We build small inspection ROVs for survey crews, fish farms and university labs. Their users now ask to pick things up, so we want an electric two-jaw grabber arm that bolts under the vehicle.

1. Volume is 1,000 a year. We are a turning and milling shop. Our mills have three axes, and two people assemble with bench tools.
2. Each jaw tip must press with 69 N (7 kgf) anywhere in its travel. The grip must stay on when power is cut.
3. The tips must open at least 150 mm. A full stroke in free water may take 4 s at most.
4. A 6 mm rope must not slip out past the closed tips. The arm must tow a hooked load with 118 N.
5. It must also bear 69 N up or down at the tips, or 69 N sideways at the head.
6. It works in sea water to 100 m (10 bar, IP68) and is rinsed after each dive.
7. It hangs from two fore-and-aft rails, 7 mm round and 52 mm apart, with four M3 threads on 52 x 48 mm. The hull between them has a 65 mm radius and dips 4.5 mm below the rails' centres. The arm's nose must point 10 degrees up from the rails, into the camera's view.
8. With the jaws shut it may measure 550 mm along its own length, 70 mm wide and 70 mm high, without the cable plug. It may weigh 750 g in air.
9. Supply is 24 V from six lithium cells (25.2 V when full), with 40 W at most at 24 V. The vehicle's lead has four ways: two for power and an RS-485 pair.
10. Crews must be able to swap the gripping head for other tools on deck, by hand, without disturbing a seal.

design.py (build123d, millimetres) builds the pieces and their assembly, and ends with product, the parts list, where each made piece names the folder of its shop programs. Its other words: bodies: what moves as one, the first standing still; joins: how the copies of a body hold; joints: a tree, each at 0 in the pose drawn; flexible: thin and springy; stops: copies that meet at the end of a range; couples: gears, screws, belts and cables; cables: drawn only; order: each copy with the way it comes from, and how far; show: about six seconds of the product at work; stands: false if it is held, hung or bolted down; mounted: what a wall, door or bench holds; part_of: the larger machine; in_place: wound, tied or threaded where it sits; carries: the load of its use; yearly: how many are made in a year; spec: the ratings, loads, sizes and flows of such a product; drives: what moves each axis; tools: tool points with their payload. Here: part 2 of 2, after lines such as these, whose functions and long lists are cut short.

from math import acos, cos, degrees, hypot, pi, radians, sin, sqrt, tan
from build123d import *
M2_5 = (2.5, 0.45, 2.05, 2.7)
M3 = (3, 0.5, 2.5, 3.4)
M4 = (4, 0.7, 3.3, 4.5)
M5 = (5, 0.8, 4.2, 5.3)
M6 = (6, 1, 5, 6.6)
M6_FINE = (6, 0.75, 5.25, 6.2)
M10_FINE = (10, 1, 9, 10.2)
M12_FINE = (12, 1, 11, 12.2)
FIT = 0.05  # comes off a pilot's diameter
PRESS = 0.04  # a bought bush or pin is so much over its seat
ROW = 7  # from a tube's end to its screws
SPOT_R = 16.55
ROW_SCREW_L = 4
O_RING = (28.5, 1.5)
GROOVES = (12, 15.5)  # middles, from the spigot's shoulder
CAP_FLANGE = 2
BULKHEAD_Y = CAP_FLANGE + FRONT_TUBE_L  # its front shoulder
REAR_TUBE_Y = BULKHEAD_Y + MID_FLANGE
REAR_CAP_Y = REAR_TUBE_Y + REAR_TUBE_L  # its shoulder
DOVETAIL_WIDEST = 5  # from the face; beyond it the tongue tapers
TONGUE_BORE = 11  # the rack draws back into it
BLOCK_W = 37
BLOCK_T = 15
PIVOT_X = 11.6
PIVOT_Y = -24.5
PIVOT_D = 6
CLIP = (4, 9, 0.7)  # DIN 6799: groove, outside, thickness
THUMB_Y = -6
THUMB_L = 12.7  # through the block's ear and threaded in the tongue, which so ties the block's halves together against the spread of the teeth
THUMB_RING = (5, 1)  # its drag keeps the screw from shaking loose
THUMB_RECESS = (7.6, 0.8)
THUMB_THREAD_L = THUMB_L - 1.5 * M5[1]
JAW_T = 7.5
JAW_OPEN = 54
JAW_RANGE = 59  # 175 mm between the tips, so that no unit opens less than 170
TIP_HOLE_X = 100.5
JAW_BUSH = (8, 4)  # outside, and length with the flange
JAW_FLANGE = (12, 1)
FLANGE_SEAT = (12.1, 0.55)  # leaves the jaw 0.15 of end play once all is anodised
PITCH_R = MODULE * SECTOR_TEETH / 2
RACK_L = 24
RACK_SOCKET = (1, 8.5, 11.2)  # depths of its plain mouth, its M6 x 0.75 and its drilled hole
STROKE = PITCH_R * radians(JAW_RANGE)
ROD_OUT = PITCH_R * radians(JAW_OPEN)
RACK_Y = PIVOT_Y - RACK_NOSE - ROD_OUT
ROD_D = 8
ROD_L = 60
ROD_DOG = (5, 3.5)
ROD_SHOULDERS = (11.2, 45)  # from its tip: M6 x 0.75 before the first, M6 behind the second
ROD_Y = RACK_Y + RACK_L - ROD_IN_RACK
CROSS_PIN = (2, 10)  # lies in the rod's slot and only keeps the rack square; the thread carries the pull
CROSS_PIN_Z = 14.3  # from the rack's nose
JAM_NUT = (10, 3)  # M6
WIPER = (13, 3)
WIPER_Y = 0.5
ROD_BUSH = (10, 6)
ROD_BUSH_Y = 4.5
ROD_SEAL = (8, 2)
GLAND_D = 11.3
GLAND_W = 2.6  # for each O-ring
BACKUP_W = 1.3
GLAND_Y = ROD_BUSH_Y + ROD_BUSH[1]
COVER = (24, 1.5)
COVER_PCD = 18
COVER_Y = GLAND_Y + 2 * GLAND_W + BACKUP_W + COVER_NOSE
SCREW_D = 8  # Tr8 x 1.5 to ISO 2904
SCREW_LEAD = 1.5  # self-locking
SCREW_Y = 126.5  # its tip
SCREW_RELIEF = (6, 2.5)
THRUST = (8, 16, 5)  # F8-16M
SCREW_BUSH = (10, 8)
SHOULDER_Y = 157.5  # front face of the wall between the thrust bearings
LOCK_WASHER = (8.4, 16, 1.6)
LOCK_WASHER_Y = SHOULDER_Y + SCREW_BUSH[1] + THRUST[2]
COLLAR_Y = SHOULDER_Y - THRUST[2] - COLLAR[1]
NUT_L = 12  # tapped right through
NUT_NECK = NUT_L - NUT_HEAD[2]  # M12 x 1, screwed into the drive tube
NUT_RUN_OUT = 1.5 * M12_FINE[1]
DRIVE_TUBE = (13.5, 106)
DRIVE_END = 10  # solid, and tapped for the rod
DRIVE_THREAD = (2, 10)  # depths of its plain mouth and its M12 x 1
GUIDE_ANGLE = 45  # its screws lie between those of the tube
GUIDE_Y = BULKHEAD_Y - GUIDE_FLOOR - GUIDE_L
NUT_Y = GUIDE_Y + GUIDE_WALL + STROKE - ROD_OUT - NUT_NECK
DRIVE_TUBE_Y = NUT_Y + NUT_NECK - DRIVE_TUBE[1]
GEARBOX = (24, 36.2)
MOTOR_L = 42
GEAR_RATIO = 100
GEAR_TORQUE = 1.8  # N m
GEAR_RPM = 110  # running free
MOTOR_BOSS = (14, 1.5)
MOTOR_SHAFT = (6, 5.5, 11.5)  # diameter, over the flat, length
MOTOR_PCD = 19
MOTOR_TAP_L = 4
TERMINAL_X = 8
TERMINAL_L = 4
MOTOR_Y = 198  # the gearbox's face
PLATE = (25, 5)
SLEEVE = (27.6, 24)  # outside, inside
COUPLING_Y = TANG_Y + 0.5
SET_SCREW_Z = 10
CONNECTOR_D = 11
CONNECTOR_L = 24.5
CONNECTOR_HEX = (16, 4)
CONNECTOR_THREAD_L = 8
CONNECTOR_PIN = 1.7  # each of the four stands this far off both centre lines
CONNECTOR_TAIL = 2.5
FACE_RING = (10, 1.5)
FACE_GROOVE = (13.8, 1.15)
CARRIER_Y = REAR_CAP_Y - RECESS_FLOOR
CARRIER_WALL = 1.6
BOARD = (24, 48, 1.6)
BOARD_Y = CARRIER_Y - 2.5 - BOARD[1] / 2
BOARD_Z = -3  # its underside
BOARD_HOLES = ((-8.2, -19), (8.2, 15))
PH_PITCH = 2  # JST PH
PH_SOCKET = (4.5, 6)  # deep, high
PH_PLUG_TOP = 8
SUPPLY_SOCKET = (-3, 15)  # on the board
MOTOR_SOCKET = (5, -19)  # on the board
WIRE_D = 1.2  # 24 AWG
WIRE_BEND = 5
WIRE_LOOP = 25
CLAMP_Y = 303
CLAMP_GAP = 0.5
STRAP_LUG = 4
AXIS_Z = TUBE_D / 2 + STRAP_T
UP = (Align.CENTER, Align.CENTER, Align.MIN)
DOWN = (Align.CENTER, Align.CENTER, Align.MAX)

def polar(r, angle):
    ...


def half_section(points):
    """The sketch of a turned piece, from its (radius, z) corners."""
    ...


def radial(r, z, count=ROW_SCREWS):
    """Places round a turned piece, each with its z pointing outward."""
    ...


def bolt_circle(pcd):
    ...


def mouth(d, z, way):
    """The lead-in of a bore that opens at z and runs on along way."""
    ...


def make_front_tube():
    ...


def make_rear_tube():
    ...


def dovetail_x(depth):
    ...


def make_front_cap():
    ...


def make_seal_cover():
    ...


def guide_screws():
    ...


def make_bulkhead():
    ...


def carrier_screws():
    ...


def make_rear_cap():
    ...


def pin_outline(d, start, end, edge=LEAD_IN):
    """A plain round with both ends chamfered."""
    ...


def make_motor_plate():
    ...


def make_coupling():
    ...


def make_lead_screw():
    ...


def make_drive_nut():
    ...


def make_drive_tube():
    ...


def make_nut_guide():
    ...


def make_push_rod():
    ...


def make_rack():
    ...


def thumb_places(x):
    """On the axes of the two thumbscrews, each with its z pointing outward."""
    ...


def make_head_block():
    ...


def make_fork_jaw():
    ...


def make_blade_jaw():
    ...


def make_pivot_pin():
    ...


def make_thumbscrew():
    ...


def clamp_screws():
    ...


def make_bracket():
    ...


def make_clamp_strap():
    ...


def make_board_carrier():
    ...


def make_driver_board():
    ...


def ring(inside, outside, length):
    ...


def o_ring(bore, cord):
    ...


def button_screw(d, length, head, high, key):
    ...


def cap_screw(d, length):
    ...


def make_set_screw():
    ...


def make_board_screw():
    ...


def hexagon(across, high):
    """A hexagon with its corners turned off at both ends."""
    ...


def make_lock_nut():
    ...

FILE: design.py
def make_jam_nut():
    with BuildPart() as nut:
        add(hexagon(*JAM_NUT))
        Hole(M6[0] / 2)
    return nut.part


def make_jaw_bush():
    """Its flange seats on z = 0."""
    (outside, length), (flange, thick) = JAW_BUSH, JAW_FLANGE
    body = pin_outline(outside + PRESS, thick - length, 0)[:2]
    with BuildPart() as bush:
        revolve(half_section([((PIVOT_D + 0.02) / 2, thick - length), *body, (body[1][0], 0), (flange / 2, 0), *pin_outline(flange, 0, thick, 0.2)[2:], *mouth(PIVOT_D + 0.02, thick, -1)]), Axis.Z)
    return bush.part


def make_e_clip():
    groove, outside, thick = CLIP
    with BuildPart() as clip:
        with BuildSketch():
            Circle(outside / 2)
            Circle(groove / 2, mode=Mode.SUBTRACT)
            Polygon((1.2, -1.67), (4.5, -3), (4.5, 3), (1.2, 1.67), align=None, mode=Mode.SUBTRACT)
            for start in (62, 200):
                SlotArc(Edge.make_circle(0.27 * outside, start_angle=start + 15, end_angle=start + 83), 0.16 * outside, mode=Mode.SUBTRACT)
        extrude(amount=thick)
    return clip.part


def make_cross_pin():
    d, length = CROSS_PIN
    with BuildPart() as pin:
        Cylinder((d + PRESS) / 2, length)
        chamfer(pin.edges().filter_by(GeomType.CIRCLE), 0.2)
        Hole(0.6 * d / 2)
        Box(0.12 * d, d, length, align=(Align.CENTER, Align.MAX, Align.CENTER), mode=Mode.SUBTRACT)
    return pin.part


def make_wiper():
    r, (outside, length) = ROD_D / 2, WIPER
    with BuildPart() as wiper:
        revolve(half_section([(r - 0.1, 0), (r + 0.4, 0), (r + 1, 1.2), (r + 1.4, 1.2), (r + 1.4, 0.3), (outside / 2, 0.3), *pin_outline(outside, 0, length)[2:], (r + 0.4, length), (r + 0.4, 1.5)]), Axis.Z)
    return wiper.part


def thrust_washer(bore, outside, z):
    with BuildPart() as washer:
        with Locations((0, 0, z)):
            Cylinder(outside / 2, 0.3 * THRUST[2], align=UP)
        Hole(bore / 2)
        chamfer(washer.edges().filter_by(GeomType.CIRCLE), 0.25)
        with Locations((0, 0, THRUST[2] / 2)):
            Torus((THRUST[0] + THRUST[1]) / 4, 0.25 * THRUST[2], mode=Mode.SUBTRACT)
    return washer.part


def make_thrust_housing_washer():
    return thrust_washer(THRUST[0] + 0.2, THRUST[1], 0)


def make_thrust_shaft_washer():
    return thrust_washer(THRUST[0], THRUST[1] - 0.2, 0.7 * THRUST[2])


def make_thrust_balls():
    with BuildPart() as balls:
        with Locations((0, 0, THRUST[2] / 2)):
            Cylinder(THRUST[1] / 2 - 0.2, 0.2 * THRUST[2])
            Hole(THRUST[0] / 2 + 0.2)
            with PolarLocations((THRUST[0] + THRUST[1]) / 4, 9):
                Sphere(0.25 * THRUST[2] - 0.01)
    return balls.part


def make_gearbox():
    with BuildPart() as box:
        Cylinder(GEARBOX[0] / 2, GEARBOX[1], align=UP)
        chamfer(box.edges().filter_by(GeomType.CIRCLE), 0.4)
        Cylinder((MOTOR_BOSS[0] - FIT) / 2, MOTOR_BOSS[1], align=DOWN)
        with Locations(*bolt_circle(MOTOR_PCD)):
            Cylinder(M2_5[0] / 2, MOTOR_TAP_L, align=UP, mode=Mode.SUBTRACT)
        Cylinder(MOTOR_SHAFT[0] / 2 + 0.02, 2 * MOTOR_TAP_L, mode=Mode.SUBTRACT)
    return box.part


def make_motor():
    with BuildPart() as motor:
        with Locations((0, 0, GEARBOX[1])):
            Cylinder(GEARBOX[0] / 2, MOTOR_L, align=UP)
        fillet(motor.edges().group_by(Axis.Z)[-1], 0.8)
        with Locations((0, 0, GEARBOX[1] + MOTOR_L)):
            Cylinder(4, 1.5, align=UP)
            with Locations((TERMINAL_X, 0), (-TERMINAL_X, 0)):
                Box(0.5, 2.5, TERMINAL_L, align=UP)
    return motor.part


def make_motor_shaft():
    d, flat, length = MOTOR_SHAFT
    with BuildPart() as shaft:
        revolve(half_section([(0, -length), *pin_outline(d - 0.02, -length, MOTOR_TAP_L), (0, MOTOR_TAP_L)]), Axis.Z)
        with Locations((flat, 0, -length)):
            Box(d, d, length - 3, align=UP, mode=Mode.SUBTRACT)
    return shaft.part


def connector_pins():
    return [(x * CONNECTOR_PIN, y * CONNECTOR_PIN) for x in (-1, 1) for y in (1, -1)]


def make_connector():
    with BuildPart() as connector:
        add(hexagon(*CONNECTOR_HEX))
        revolve(half_section([(0, -CONNECTOR_THREAD_L), *pin_outline(M10_FINE[0], -CONNECTOR_THREAD_L, 1, 0.6)[:3], *pin_outline(CONNECTOR_D, 1, CONNECTOR_L, 0.5)[1:], (0, CONNECTOR_L)]), Axis.Z)
        with Locations((0, 0, CONNECTOR_L)):
            Cylinder(4, 9, align=DOWN, mode=Mode.SUBTRACT)
            with Locations((0, 3.7)):
                Box(1.2, 1, 9, align=DOWN)  # key
        with Locations(*connector_pins()):
            with Locations((0, 0, -CONNECTOR_THREAD_L - CONNECTOR_TAIL)):
                Cylinder(0.5, CONNECTOR_THREAD_L + CONNECTOR_TAIL + CONNECTOR_L - 3, align=UP)
    return connector.part


def ph_width(poles):
    return (poles + 1) * PH_PITCH - 0.1


def ph_socket(poles):
    with BuildPart() as socket:
        Box(ph_width(poles), *PH_SOCKET, align=UP)
        with Locations((0, 0, 1.5)):
            Box(ph_width(poles) - 1, PH_SOCKET[0] - 1, PH_SOCKET[1], align=UP, mode=Mode.SUBTRACT)
            Box(PH_PITCH, PH_SOCKET[0], PH_SOCKET[1], align=(Align.CENTER, Align.MIN, Align.MIN), mode=Mode.SUBTRACT)  # keyway
    return socket.part


def ph_plug(poles):
    with BuildPart() as plug:
        with Locations((0, 0, 1.5)):
            Box(ph_width(poles) - 0.96, PH_SOCKET[0] - 0.96, PH_PLUG_TOP - 1.5, align=UP)  # held by friction
            Box(PH_PITCH - 0.2, PH_SOCKET[0] / 2, PH_PLUG_TOP - 1.5, align=(Align.CENTER, Align.MIN, Align.MIN))  # key
        with Locations((0, 0, PH_SOCKET[1] + 1)):
            Box(ph_width(poles), PH_SOCKET[0], PH_PLUG_TOP - PH_SOCKET[1] - 1, align=UP)
    return plug.part


# ---- Places

def at(x, y, z):
    return [x, y, AXIS_Z + z]


def level(y, x=0, z=0, turn=0):
    """For a piece that is built upright."""
    return Location(at(x, y, z), (0, 0, turn))


def along(y, x=0, z=0):
    """For a round piece whose z points rearward."""
    return Location(at(x, y, z), (-90, 0, 0))


def against(y, x=0, z=0):
    """For a round piece whose z points forward."""
    return Location(at(x, y, z), (90, 0, 0))


def jaw_place(side):
    return level(PIVOT_Y, side * PIVOT_X) * Rot(0, 90 - side * 90, 0) * Rot(0, 0, JAW_OPEN - 90)


def on_board(x, y):
    return level(BOARD_Y + y, x, BOARD_Z + BOARD[2])


SPIGOTS = ((CAP_FLANGE, 1), (BULKHEAD_Y, -1), (REAR_TUBE_Y, 1), (REAR_CAP_Y, -1))
ROWS = [shoulder + way * ROW for shoulder, way in SPIGOTS]
THRUST_PLACES = (against(SHOULDER_Y), along(SHOULDER_Y + SCREW_BUSH[1]))
REAR_FACE_Y = REAR_CAP_Y + CAP_FLANGE
PLATE_Y = MOTOR_Y - PLATE[1]

if __name__ == "__main__":
    housing_screw, small_screw = (button_screw(M2_5[0], length, 4.7, 1.4, 1.5) for length in (ROW_SCREW_L, 5))
    clamp_screw = button_screw(M3[0], 8, 5.7, 1.65, 2)
    motor_screw, guide_screw = cap_screw(M2_5[0], 8), cap_screw(M2_5[0], 20)
    housing_ring, rod_seal, thumb_ring = o_ring(*O_RING), o_ring(*ROD_SEAL), o_ring(*THUMB_RING)
    pivot_pin, e_clip, thumbscrew, jaw_bush, board_screw = make_pivot_pin(), make_e_clip(), make_thumbscrew(), make_jaw_bush(), make_board_screw()
    housing_washer, thrust_balls, shaft_washer = make_thrust_housing_washer(), make_thrust_balls(), make_thrust_shaft_washer()
    assembly = Compound(children=[
        level(CLAMP_Y) * make_bracket(),  # Bracket-1
        level(CLAMP_Y) * make_clamp_strap(),  # Clamp strap-1
        *[level(CLAMP_Y + y, x, -CLAMP_GAP / 2 - STRAP_LUG) * Rot(180, 0, 0) * clamp_screw for x, y in clamp_screws()],  # Clamp screw
        along(CAP_FLANGE) * make_front_tube(),  # Front tube-1
        along(REAR_TUBE_Y) * make_rear_tube(),  # Rear tube-1
        along(0) * make_front_cap(),  # Front cap-1
        along(BULKHEAD_Y) * make_bulkhead(),  # Bulkhead-1
        along(REAR_CAP_Y) * make_rear_cap(),  # Rear cap-1
        *[along(y) * place * housing_screw for y in ROWS[:3] for place in radial(SPOT_R, 0)],  # Housing screw
        *[along(ROWS[3]) * place * housing_screw for place in radial(SPOT_R, 0)],  # Rear screw
        *[along(shoulder + way * groove) * housing_ring for shoulder, way in SPIGOTS for groove in GROOVES],  # Housing O ring
        along(WIPER_Y) * make_wiper(),  # Wiper-1
        along(ROD_BUSH_Y) * ring(ROD_D + 0.03, ROD_BUSH[0] + PRESS, ROD_BUSH[1]),  # Rod bush-1
        *[along(GLAND_Y + GLAND_W / 2 + k * (GLAND_W + BACKUP_W)) * rod_seal for k in range(2)],  # Rod seal
        along(GLAND_Y + GLAND_W) * ring(ROD_D + 0.05, GLAND_D - 0.05, BACKUP_W),  # Backup ring-1
        along(COVER_Y) * make_seal_cover(),  # Seal cover-1
        *[along(COVER_Y + COVER[1], x, z) * small_screw for x, z in bolt_circle(COVER_PCD)],  # Cover screw
        along(SHOULDER_Y) * ring(SCREW_D + 0.02, SCREW_BUSH[0] + PRESS, SCREW_BUSH[1]),  # Screw bush-1
        *[place * housing_washer for place in THRUST_PLACES],  # Thrust housing washer
        *[place * thrust_balls for place in THRUST_PLACES],  # Thrust balls
        *[place * shaft_washer for place in THRUST_PLACES],  # Thrust shaft washer
        along(SCREW_Y) * make_lead_screw(),  # Lead screw-1
        along(LOCK_WASHER_Y) * ring(*LOCK_WASHER),  # Lock washer-1
        along(LOCK_WASHER_Y + LOCK_WASHER[2]) * make_lock_nut(),  # Lock nut-1
        along(COUPLING_Y) * make_coupling(),  # Coupling-1
        along(COUPLING_Y) * radial(MOTOR_SHAFT[1] - MOTOR_SHAFT[0] / 2 + M4[0], SET_SCREW_Z)[0] * make_set_screw(),  # Set screw-1
        along(PLATE_Y) * make_motor_plate(),  # Motor plate-1
        *[along(PLATE_Y) * place * small_screw for place in radial(SLEEVE[0] / 2, PLATE[1] / 2)],  # Plate screw
        *[against(PLATE_Y, x, z) * motor_screw for x, z in bolt_circle(MOTOR_PCD)],  # Motor screw
        along(MOTOR_Y) * make_gearbox(),  # Gearbox-1
        along(MOTOR_Y) * make_motor(),  # Motor-1
        along(MOTOR_Y) * make_motor_shaft(),  # Motor shaft-1
        along(GUIDE_Y) * Rot(0, 0, GUIDE_ANGLE) * make_nut_guide(),  # Nut guide-1
        *[against(GUIDE_Y, x, -y) * guide_screw for x, y in guide_screws()],  # Guide screw
        along(NUT_Y) * Rot(0, 0, GUIDE_ANGLE) * make_drive_nut(),  # Drive nut-1
        along(DRIVE_TUBE_Y) * make_drive_tube(),  # Drive tube-1
        against(DRIVE_TUBE_Y) * make_jam_nut(),  # Jam nut-1
        along(ROD_Y) * make_push_rod(),  # Push rod-1
        along(RACK_Y) * make_rack(),  # Rack-1
        level(RACK_Y + CROSS_PIN_Z) * make_cross_pin(),  # Cross pin-1
        level(0) * make_head_block(),  # Head block-1
        jaw_place(1) * make_blade_jaw(),  # Blade jaw-1
        jaw_place(-1) * make_fork_jaw(),  # Fork jaw-1
        *[level(PIVOT_Y, side * PIVOT_X) * Rot(flip, 0, 0) * Pos(0, 0, JAW_T / 2 - FLANGE_SEAT[1]) * jaw_bush for side in (1, -1) for flip in (0, 180)],  # Jaw bush
        *[level(PIVOT_Y, side * PIVOT_X, -BLOCK_T / 2) * pivot_pin for side in (1, -1)],  # Pivot pin
        *[level(PIVOT_Y, side * PIVOT_X, BLOCK_T / 2 + 0.05, 90) * e_clip for side in (1, -1)],  # Pivot clip
        *[level(0) * place * thumbscrew for place in thumb_places(BLOCK_W / 2)],  # Thumbscrew
        *[level(0) * place * thumb_ring for place in thumb_places((BLOCK_W - THUMB_RECESS[1]) / 2)],  # Thumbscrew O ring
        along(REAR_FACE_Y) * make_connector(),  # Connector-1
        along(REAR_FACE_Y - FACE_GROOVE[1] / 2) * o_ring(*FACE_RING),  # Connector O ring-1
        level(CARRIER_Y) * make_board_carrier(),  # Board carrier-1
        *[against(CARRIER_Y - CARRIER_WALL - 0.05, x, -y) * small_screw for x, y in carrier_screws()],  # Carrier screw
        level(BOARD_Y, 0, BOARD_Z) * make_driver_board(),  # Driver board-1
        *[on_board(x, y) * board_screw for x, y in BOARD_HOLES],  # Board screw
        on_board(*SUPPLY_SOCKET) * ph_socket(4),  # Supply socket-1
        on_board(*SUPPLY_SOCKET) * ph_plug(4),  # Supply plug-1
        on_board(*MOTOR_SOCKET) * ph_socket(2),  # Motor socket-1
        on_board(*MOTOR_SOCKET) * ph_plug(2),  # Motor plug-1
    ])


def copies(name, first, last):
    return [f"{name}-{k}" for k in range(first, last + 1)]


def made(folder, material, finish, **more):
    return {"folder": folder, "material": material, "finish": finish, **more}


def put(names, way, travel):
    return {"put": [names] if isinstance(names, str) else names, "from": list(way), "travel": travel}


def screw_row(name, first):
    """Four radial screws, each from its own side."""
    return [put(f"{name}-{first + k}", way, 8) for k, way in enumerate((RIGHT, BELOW, LEFT, ABOVE))]


def thread(male, d, pitch, start, end):
    return {"male": male, "d": d, "pitch": pitch, "from": list(start), "to": list(end)}


def thrust_bearing(k):
    return [f"Thrust {part}-{k}" for part in ("housing washer", "balls", "shaft washer")]


def supply_wire(pole, pin, colour):
    """From a tail of the connector through the carrier's notch, up behind the board, and in an arch down into the supply plug."""
    x, y, top = SUPPLY_SOCKET[0] + (pole - 1.5) * PH_PITCH, BOARD_Y + SUPPLY_SOCKET[1], BOARD_Z + BOARD[2] + PH_PLUG_TOP
    tail, bend = REAR_FACE_Y - CONNECTOR_THREAD_L - CONNECTOR_TAIL, WIRE_BEND - pin[1] / 2
    across, ahead = x - pin[0], y - tail + bend
    span = hypot(across, ahead)
    return {"d": WIRE_D, "finish": colour, "through": [
        ["body", at(pin[0], tail, pin[1]), FRONT],
        ["body", at(pin[0], tail - bend, pin[1] + bend), ABOVE],
        ["body", at(pin[0], tail - bend, top), ABOVE],
        ["body", at(x - across / 2, y - ahead / 2, top + span / 2), [across / span, ahead / span, 0]],
        ["body", at(x, y, top), BELOW]]}


def motor_wire(side, colour):
    """From the motor plug to a terminal, in a loop that lets the board come out of the tube while it is plugged in."""
    x, y, top = MOTOR_SOCKET[0] + side * PH_PITCH / 2, BOARD_Y + MOTOR_SOCKET[1], BOARD_Z + BOARD[2] + PH_PLUG_TOP
    back, tag = -4.5 - side, MOTOR_Y + GEARBOX[1] + MOTOR_L + TERMINAL_L / 2
    return {"d": WIRE_D, "finish": colour, "through": [
        ["body", at(x, y, top), ABOVE],
        ["body", at(x, y + 4, top + 4), REAR],
        ["body", at(x, y + WIRE_LOOP, top + 4), REAR],
        ["body", at((x + back) / 2, y + WIRE_LOOP + (x - back) / 2, top + 4), LEFT],
        ["body", at(back, y + WIRE_LOOP, top + 4), FRONT],
        ["body", at(back, y + 6, top + 4), FRONT],
        ["body", at(-side * TERMINAL_X * 0.75, tag + 1.5, top + 1), [-side * 0.4, -0.5, -0.75]],
        ["body", at(-side * TERMINAL_X, tag, 1), BELOW]]}


FRONT, REAR, RIGHT, LEFT, ABOVE, BELOW = [0, -1, 0], [0, 1, 0], [1, 0, 0], [-1, 0, 0], [0, 0, 1], [0, 0, -1]
ALLOY, STRONG_ALLOY, CAST_ALLOY = "aluminium 6061-T6", "aluminium 7075-T6", "aluminium A356"
BLACK, GREY, PAINT = "#1b1b1d anodised aluminium", "#2b2b2d anodised aluminium", "#1e1e20 paint"
GEARMOTOR = f"planetary gear motor {GEARBOX[0]} mm, 24 V 26 W, {GEAR_RATIO}:1, {GEAR_RPM} rpm free, {GEAR_TORQUE} N m at 1.3 A"
THRUST_BEARING = "thrust ball bearing F8-16M, 8 x 16 x 5"
SMALL_SCREW = {"bought": "ISO7380 M2.5x5", "material": "stainless steel 316"}
HOUSING_SCREW = {"bought": f"ISO7380 M2.5x{ROW_SCREW_L}", "material": "stainless steel 316"}
GRIP_NEWTONS, ROD_NEWTONS, DRAG_NEWTONS = 69, 2400, 118  # the rod's is at the peak torque, with the losses in mesh and pivots
JAW_RATED, JAW_PEAK = 7.2, 8.6  # N m
STROKE_SECONDS = 60 * STROKE / SCREW_LEAD / GEAR_RPM
TIP = at(PIVOT_X + TIP_HOLE_X * sin(radians(JAW_OPEN)) - PIVOT_X * cos(radians(JAW_OPEN)), PIVOT_Y - TIP_HOLE_X * cos(radians(JAW_OPEN)) - PIVOT_X * sin(radians(JAW_OPEN)), 0)

product = {
    "name": "Underwater grabber arm",
    "yearly": 1000,
    "pieces": {
        "Bracket": made("bracket", CAST_ALLOY, PAINT),  # both castings are heat-treated to T6 before they are drilled
        "Clamp strap": made("clamp_strap", CAST_ALLOY, PAINT),
        "Front tube": made("front_tube", ALLOY, BLACK),
        "Rear tube": made("rear_tube", ALLOY, BLACK),
        "Front cap": made("front_cap", ALLOY, GREY, threads=[
            thread(False, *M5[:2], (side * dovetail_x(DOVETAIL_WIDEST), 0, THUMB_Y), (side * TONGUE_BORE / 2, 0, THUMB_Y)) for side in (1, -1)]),
        "Bulkhead": made("bulkhead", ALLOY, BLACK),
        "Rear cap": made("rear_cap", ALLOY, BLACK),
        "Seal cover": made("seal_cover", ALLOY, "aluminium"),
        "Motor plate": made("motor_plate", ALLOY, "aluminium"),
        "Nut guide": made("nut_guide", ALLOY, GREY),
        "Coupling": made("coupling", "stainless steel 303", "stainless steel"),
        "Lead screw": made("lead_screw", "stainless steel 303", "stainless steel", threads=[thread(True, SCREW_D, SCREW_LEAD, (0, 0, 0), (0, 0, COLLAR_Y - SCREW_Y - SCREW_RELIEF[1]))]),
        "Drive nut": made("drive_nut", "phosphor bronze", "bronze", threads=[
            thread(False, SCREW_D, SCREW_LEAD, (0, 0, 0), (0, 0, NUT_L)), thread(True, *M12_FINE[:2], (0, 0, 0), (0, 0, NUT_NECK - NUT_RUN_OUT))]),
        "Drive tube": made("drive_tube", ALLOY, "aluminium", threads=[
            thread(False, *M6[:2], (0, 0, 0), (0, 0, DRIVE_END)), thread(False, *M12_FINE[:2], *[(0, 0, DRIVE_TUBE[1] - depth) for depth in DRIVE_THREAD])]),
        "Push rod": made("push_rod", "stainless steel 316", "stainless steel", threads=[
            thread(True, *M6_FINE[:2], (0, 0, ROD_DOG[1]), (0, 0, ROD_SHOULDERS[0] - 1.5 * M6_FINE[1])), thread(True, *M6[:2], (0, 0, ROD_L), (0, 0, ROD_SHOULDERS[1] + 1.5 * M6[1]))]),
        "Rack": made("rack", "stainless steel 420", "blackened steel", threads=[  # hardened and tempered low, as a diver's knife is
            thread(False, *M6_FINE[:2], *[(0, 0, RACK_L - depth) for depth in RACK_SOCKET[:2]])]),
        "Head block": made("head_block", STRONG_ALLOY, GREY),  # block and jaws need this alloy's strength; they are hard anodised and sealed
        "Blade jaw": made("blade_jaw", STRONG_ALLOY, GREY),
        "Fork jaw": made("fork_jaw", STRONG_ALLOY, GREY),
        "Pivot pin": made("pivot_pin", "stainless steel 316", "stainless steel"),
        "Thumbscrew": made("thumbscrew", "stainless steel 316", "blackened steel", threads=[thread(True, M5[0], M5[1], (0, 0, -THUMB_L), (0, 0, THUMB_THREAD_L - THUMB_L))]),
        "Board carrier": made("board_carrier", "PC-ABS", "black plastic"),
        "Driver board": made("driver_board", "FR4", "green"),
        # The lead screw, the thumbscrews and the teeth are greased. Threadlocker sets every other thread in metal and keeps the sea out of it
        "Housing screw": {**HOUSING_SCREW, "finish": "blackened steel"},
        "Rear screw": {**HOUSING_SCREW, "finish": "stainless steel"},
        "Cover screw": SMALL_SCREW,
        "Plate screw": SMALL_SCREW,
        "Carrier screw": SMALL_SCREW,
        "Clamp screw": {"bought": "ISO7380 M3x8", "material": "stainless steel 316", "finish": "stainless steel"},  # 0.45 N m
        "Motor screw": {"bought": "ISO4762 M2.5x8"},
        "Guide screw": {"bought": "ISO4762 M2.5x20"},
        "Set screw": {"bought": "ISO4026 M4x4"},
        "Board screw": {"bought": "TAPPING 2.2x6.5"},
        "Lock washer": {"bought": "ISO7089 M8"},
        "Lock nut": {"bought": "ISO4032 M8x1"},  # set to no end play with a box spanner, the tang held through it
        "Jam nut": {"bought": "ISO4035 M6", "material": "stainless steel 316"},  # locks the rod at its length, with its slot square to the rack's place
        "Pivot clip": {"bought": "DIN6799 4", "material": "stainless spring steel 301", "finish": "stainless steel"},
        "Cross pin": {"bought": "slotted spring pin ISO 8752 2 x 10, heavy duty, stainless", "material": "stainless spring steel 301", "finish": "stainless steel", "grams": 0.15, "flexible": True},  # 2.3 across when free, so it holds in the hole as hardened
        "Housing O ring": {"bought": "ORING 28.5x1.5", "material": "rubber NBR"},
        "Rod seal": {"bought": "ORING 8x2", "material": "rubber NBR"},
        "Thumbscrew O ring": {"bought": "ORING 5x1", "material": "rubber NBR"},
        "Connector O ring": {"bought": "ORING 10x1.5", "material": "rubber NBR"},
        "Backup ring": {"bought": "back-up ring 8 x 11.3 x 1.3, PTFE", "material": "PTFE", "finish": "white plastic", "grams": 0.1},
        "Wiper": {"bought": "rod wiper 8 x 13 x 3, polyurethane", "material": "TPU", "finish": "blue plastic", "grams": 0.25},
        "Rod bush": {"bought": "plain bush 8 x 10 x 6, plastic", "material": "acetal (POM)", "finish": "dark grey plastic", "grams": 0.25},
        "Screw bush": {"bought": "wrapped composite bush 8 x 10 x 8", "material": "mild steel strip with sintered bronze and PTFE lining", "finish": "tin-plated steel", "grams": 1.7},
        "Jaw bush": {"bought": "flanged plain bush 6 x 8 x 4, flange 12, plastic, for use under water", "material": "filled PPS with solid lubricant", "finish": "dark grey plastic", "grams": 0.22},  # it does not swell; its bore is E10 once pressed in
        "Thrust housing washer": {"bought": THRUST_BEARING, "material": "bearing steel 100Cr6", "finish": "ground steel", "grams": 1.5},
        "Thrust balls": {"bought": THRUST_BEARING, "material": "bearing steel 100Cr6 balls in a brass cage", "finish": "brass", "grams": 1.1},
        "Thrust shaft washer": {"bought": THRUST_BEARING, "material": "bearing steel 100Cr6", "finish": "ground steel", "grams": 1.5},
        "Gearbox": {"bought": GEARMOTOR, "material": "steel", "finish": "steel", "grams": 62, "threads": [thread(False, M2_5[0], M2_5[1], (x, y, 0), (x, y, MOTOR_TAP_L)) for x, y in bolt_circle(MOTOR_PCD)]},
        "Motor": {"bought": GEARMOTOR, "material": "zinc steel", "finish": "grey zinc steel", "grams": 65},
        "Motor shaft": {"bought": GEARMOTOR, "material": "steel C45", "finish": "steel", "grams": 3},
        "Connector": {"bought": "watertight bulkhead connector, 4 pins, M10 x 1, 30 V 4 A, 20 bar", "material": "aluminium 6061-T6", "finish": BLACK, "grams": 9,
                      "threads": [thread(True, M10_FINE[0], M10_FINE[1], (0, 0, -CONNECTOR_THREAD_L), (0, 0, 0))]},
        "Supply socket": {"bought": "JST PH socket B4B-PH-K, 4 poles, 2 A", "material": "PA6", "finish": "white plastic", "grams": 0.3},
        "Supply plug": {"bought": "JST PH plug PHR-4, 4 poles, 2 A", "material": "PA6", "finish": "white plastic", "grams": 0.3},
        "Motor socket": {"bought": "JST PH socket B2B-PH-K, 2 poles, 2 A", "material": "PA6", "finish": "white plastic", "grams": 0.2},
        "Motor plug": {"bought": "JST PH plug PHR-2, 2 poles, 2 A", "material": "PA6", "finish": "white plastic", "grams": 0.2},
    },
    "bodies": {
        "body": ["Bracket-1"],
        "screw": ["Lead screw-1", "Lock washer-1", "Lock nut-1", "Coupling-1", "Set screw-1", "Motor shaft-1", *copies("Thrust balls", 1, 2), *copies("Thrust shaft washer", 1, 2)],
        "rod": ["Push rod-1", "Drive nut-1", "Drive tube-1", "Jam nut-1", "Rack-1", "Cross pin-1"],
        "right jaw": ["Blade jaw-1", *copies("Jaw bush", 1, 2)],
        "left jaw": ["Fork jaw-1", *copies("Jaw bush", 3, 4)],
    },

    "joins": [
        ["Clamp strap-1", "Rear tube-1", "clamp"], ["Bracket-1", "Rear tube-1", "clamp"],
        ["Screw bush-1", "Bulkhead-1", "press"], ["Rod bush-1", "Front cap-1", "press"], ["Wiper-1", "Front cap-1", "snap"],
        ["Cross pin-1", "Rack-1", "press"],
        *[[bush, "Blade jaw-1", "press"] for bush in copies("Jaw bush", 1, 2)], *[[bush, "Fork jaw-1", "press"] for bush in copies("Jaw bush", 3, 4)],
        *[[f"Pivot clip-{k}", f"Pivot pin-{k}", "snap"] for k in (1, 2)],
        *[[f"{lead} socket-1", "Driver board-1", "solder"] for lead in ("Supply", "Motor")],
        *[[f"{lead} plug-1", f"{lead} socket-1", "press"] for lead in ("Supply", "Motor")],  # held by their contacts and a detent
    ],
    "joints": [
        {"name": "grip", "type": "hinge", "on": "body", "moves": "right jaw", "at": at(PIVOT_X, PIVOT_Y, 0), "axis": ABOVE, "range": [-JAW_OPEN, JAW_RANGE - JAW_OPEN]},
        {"name": "left jaw", "type": "hinge", "on": "body", "moves": "left jaw", "at": at(-PIVOT_X, PIVOT_Y, 0), "axis": BELOW, "range": [-JAW_OPEN, JAW_RANGE - JAW_OPEN]},
        {"name": "rod", "type": "slide", "on": "body", "moves": "rod", "at": at(0, ROD_BUSH_Y, 0), "axis": FRONT, "range": [-ROD_OUT, STROKE - ROD_OUT]},
        {"name": "screw", "type": "hinge", "on": "body", "moves": "screw", "at": at(0, SHOULDER_Y, 0), "axis": REAR},
    ],
    "stops": [
        {"joint": "grip", "at": -JAW_OPEN, "between": ["Blade jaw-1", "Fork jaw-1"]},
        {"joint": "rod", "at": STROKE - ROD_OUT, "between": ["Drive nut-1", "Nut guide-1"]},
    ],
    "couples": [
        {"follows": "rod", "drive": "grip", "ratio": radians(PITCH_R), "between": ["Rack-1", "Blade jaw-1"]},
        {"follows": "left jaw", "drive": "rod", "ratio": 1 / radians(PITCH_R), "between": ["Fork jaw-1", "Rack-1"]},
        {"follows": "screw", "drive": "rod", "ratio": 360 / SCREW_LEAD, "between": ["Lead screw-1", "Drive nut-1"]},
    ],
    # Rated and peak hold for each jaw with both loaded, at 1.3 A and 1.6 A, with a friction of 0.16 in the screw; the speed is that of the free stroke.
    "drives": [{"joint": "grip", "by": ["Gearbox-1", "Motor shaft-1"], "rated": JAW_RATED, "peak": JAW_PEAK, "speed": JAW_RANGE / STROKE_SECONDS, "brake": False}],
    "tools": [{"on": "Blade jaw-1", "at": TIP, "payload_kg": 7}],
    # Rails: 24 V (25.2 at most), 1.7 A, from the vehicle through Connector-1 and the red and black wires to J1, fuse and surge diode; 5 V, 60 mA while sending, from the board's 300 mA step-down converter.
    # Motor: 1.3 A at full grip, from the board's H-bridge through J2 and the orange and brown wires. The controller sets the bridge's limit: up to 1.6 A to grip, set against a load cell, and 0.5 A to open once free.
    # Sensor: the bridge's shunt, on the board, finds the grip and both ends. Commands: RS-485 on the yellow and blue wires; the one for a head change runs the rod out and then bars the bridge until the 24 V has been off and on again.
    # No brake (the screw locks itself), encoder, fan or stop button: the vehicle cuts the 24 V to stop the drive.
    "cables": [
        *[supply_wire(pole, pin, colour) for pole, (pin, colour) in enumerate(zip(connector_pins(), ("red plastic", "black plastic", "yellow plastic", "blue plastic")))],
        motor_wire(1, "orange plastic"), motor_wire(-1, "brown plastic"),
    ],
    "order": [
        {"put": ["Bulkhead-1"]},
        put("Screw bush-1", FRONT, 30),
        {"put": copies("Housing O ring", 3, 6), "in_place": "opened"},  # O-rings are stretched over their spigots
        put(thrust_bearing(1), FRONT, 25),
        put("Lead screw-1", FRONT, 50),
        put(thrust_bearing(2), REAR, 35),
        put("Lock washer-1", REAR, 30),
        put("Lock nut-1", REAR, 30),
        {"group": "push rod", "steps": [{"put": ["Push rod-1"]}, put("Jam nut-1", REAR, 16)]},
        {"group": "rod", "steps": [{"put": ["Drive nut-1"]}, put("Drive tube-1", FRONT, 12), put("@push rod", FRONT, 12)]},  # set in a gauge
        put("@rod", FRONT, 18),  # greased and screwed on
        put("Nut guide-1", FRONT, 175),
        put(copies("Guide screw", 1, 2), FRONT, 25),
        {"group": "gearmotor", "steps": [{"put": ["Gearbox-1", "Motor-1", "Motor shaft-1"]}, put("Motor plate-1", FRONT, 15), put(copies("Motor screw", 1, 4), FRONT, 12), put("Coupling-1", FRONT, 14), put("Set screw-1", RIGHT, 6)]},
        put("@gearmotor", REAR, 22),
        *screw_row("Plate screw", 1),
        put("Front tube-1", FRONT, 185), *screw_row("Housing screw", 5),
        put("Rear tube-1", REAR, 125), *screw_row("Housing screw", 9),
        {"group": "front cap", "steps": [
            {"put": ["Front cap-1"]}, put("Rod bush-1", REAR, 22), put("Wiper-1", FRONT, 15), put("Rod seal-1", REAR, 15), put("Backup ring-1", REAR, 15), put("Rod seal-2", REAR, 12),
            put("Seal cover-1", REAR, 10), put(copies("Cover screw", 1, 4), REAR, 10), {"put": copies("Housing O ring", 1, 2), "in_place": "opened"}]},
        put("@front cap", FRONT, 42), *screw_row("Housing screw", 1),
        put("Rack-1", FRONT, 12), put("Cross pin-1", ABOVE, 14),
        {"group": "board", "steps": [{"put": ["Driver board-1"]}, put(["Supply socket-1", "Motor socket-1"], ABOVE, 8)]},
        {"group": "rear cap", "steps": [
            {"put": ["Rear cap-1"]}, put("Connector O ring-1", REAR, 5), put("Connector-1", REAR, 15), put("Board carrier-1", FRONT, 12), put(copies("Carrier screw", 1, 2), FRONT, 15),
            put("@board", FRONT, 55), put(copies("Board screw", 1, 2), ABOVE, 10), put(["Supply plug-1", "Motor plug-1"], ABOVE, 8), {"put": copies("Housing O ring", 7, 8), "in_place": "opened"}]},
        put("@rear cap", REAR, 65), *screw_row("Rear screw", 1),
        {"group": "right jaw", "steps": [{"put": ["Blade jaw-1"]}, put("Jaw bush-1", ABOVE, 6), put("Jaw bush-2", BELOW, 6)]},
        {"group": "left jaw", "steps": [{"put": ["Fork jaw-1"]}, put("Jaw bush-3", ABOVE, 6), put("Jaw bush-4", BELOW, 6)]},
        {"group": "head", "steps": [
            {"put": ["Head block-1"]}, put("@right jaw", FRONT, 20), put("@left jaw", FRONT, 20), put(copies("Pivot pin", 1, 2), BELOW, 22), put(copies("Pivot clip", 1, 2), FRONT, 10),
            put("Thumbscrew O ring-1", RIGHT, 4), put("Thumbscrew O ring-2", LEFT, 4)]},
        put("@head", ABOVE, 32),  # with the rod out and the jaws open to their stops, so that the teeth slide into mesh
        put("Thumbscrew-1", RIGHT, 14), put("Thumbscrew-2", LEFT, 14),
        put("Bracket-1", ABOVE, 25), put("Clamp strap-1", BELOW, 22), put(copies("Clamp screw", 1, 4), BELOW, 10),
    ],
    "show": [
        {"move": {"grip": -JAW_OPEN}, "seconds": STROKE_SECONDS, "steady": True},
        {"move": {"grip": -JAW_OPEN}, "seconds": 0.6},
        {"move": {"grip": JAW_RANGE - JAW_OPEN}, "seconds": STROKE_SECONDS, "steady": True},
    ],
    "carries": [{"on": ["Blade jaw-1", "Fork jaw-1"], "newtons": DRAG_NEWTONS, "way": FRONT}],
    "stands": False,
    "mounted": ["Bracket-1"],
    "part_of": "underwater vehicle",
    "spec": {
        "grams": 446 + 76 + 63,
        "volts": 24, "watts": 40, "ip": 68,
        "work": [{"drive": "screw", "by": "motor", "out": "grip", "travel": JAW_RANGE, "newtons": round(2 * GRIP_NEWTONS * TIP_HOLE_X), "rated": round(1000 * GEAR_TORQUE)}],  # N mm, of both jaws
        "loads": [
            {"on": "Blade jaw-1", "newtons": GRIP_NEWTONS, "way": [*polar(1, JAW_OPEN), 0], "at": TIP},
            {"on": "Blade jaw-1", "newtons": GRIP_NEWTONS, "way": BELOW, "at": TIP},
            {"on": "Head block-1", "newtons": GRIP_NEWTONS, "way": RIGHT},
            {"on": "Rack-1", "newtons": ROD_NEWTONS, "way": FRONT},
            *[{"in": f"{end} tube-1", "bar": 10} for end in ("Front", "Rear")],  # the sea at 100 m presses from outside
        ],
    },
}
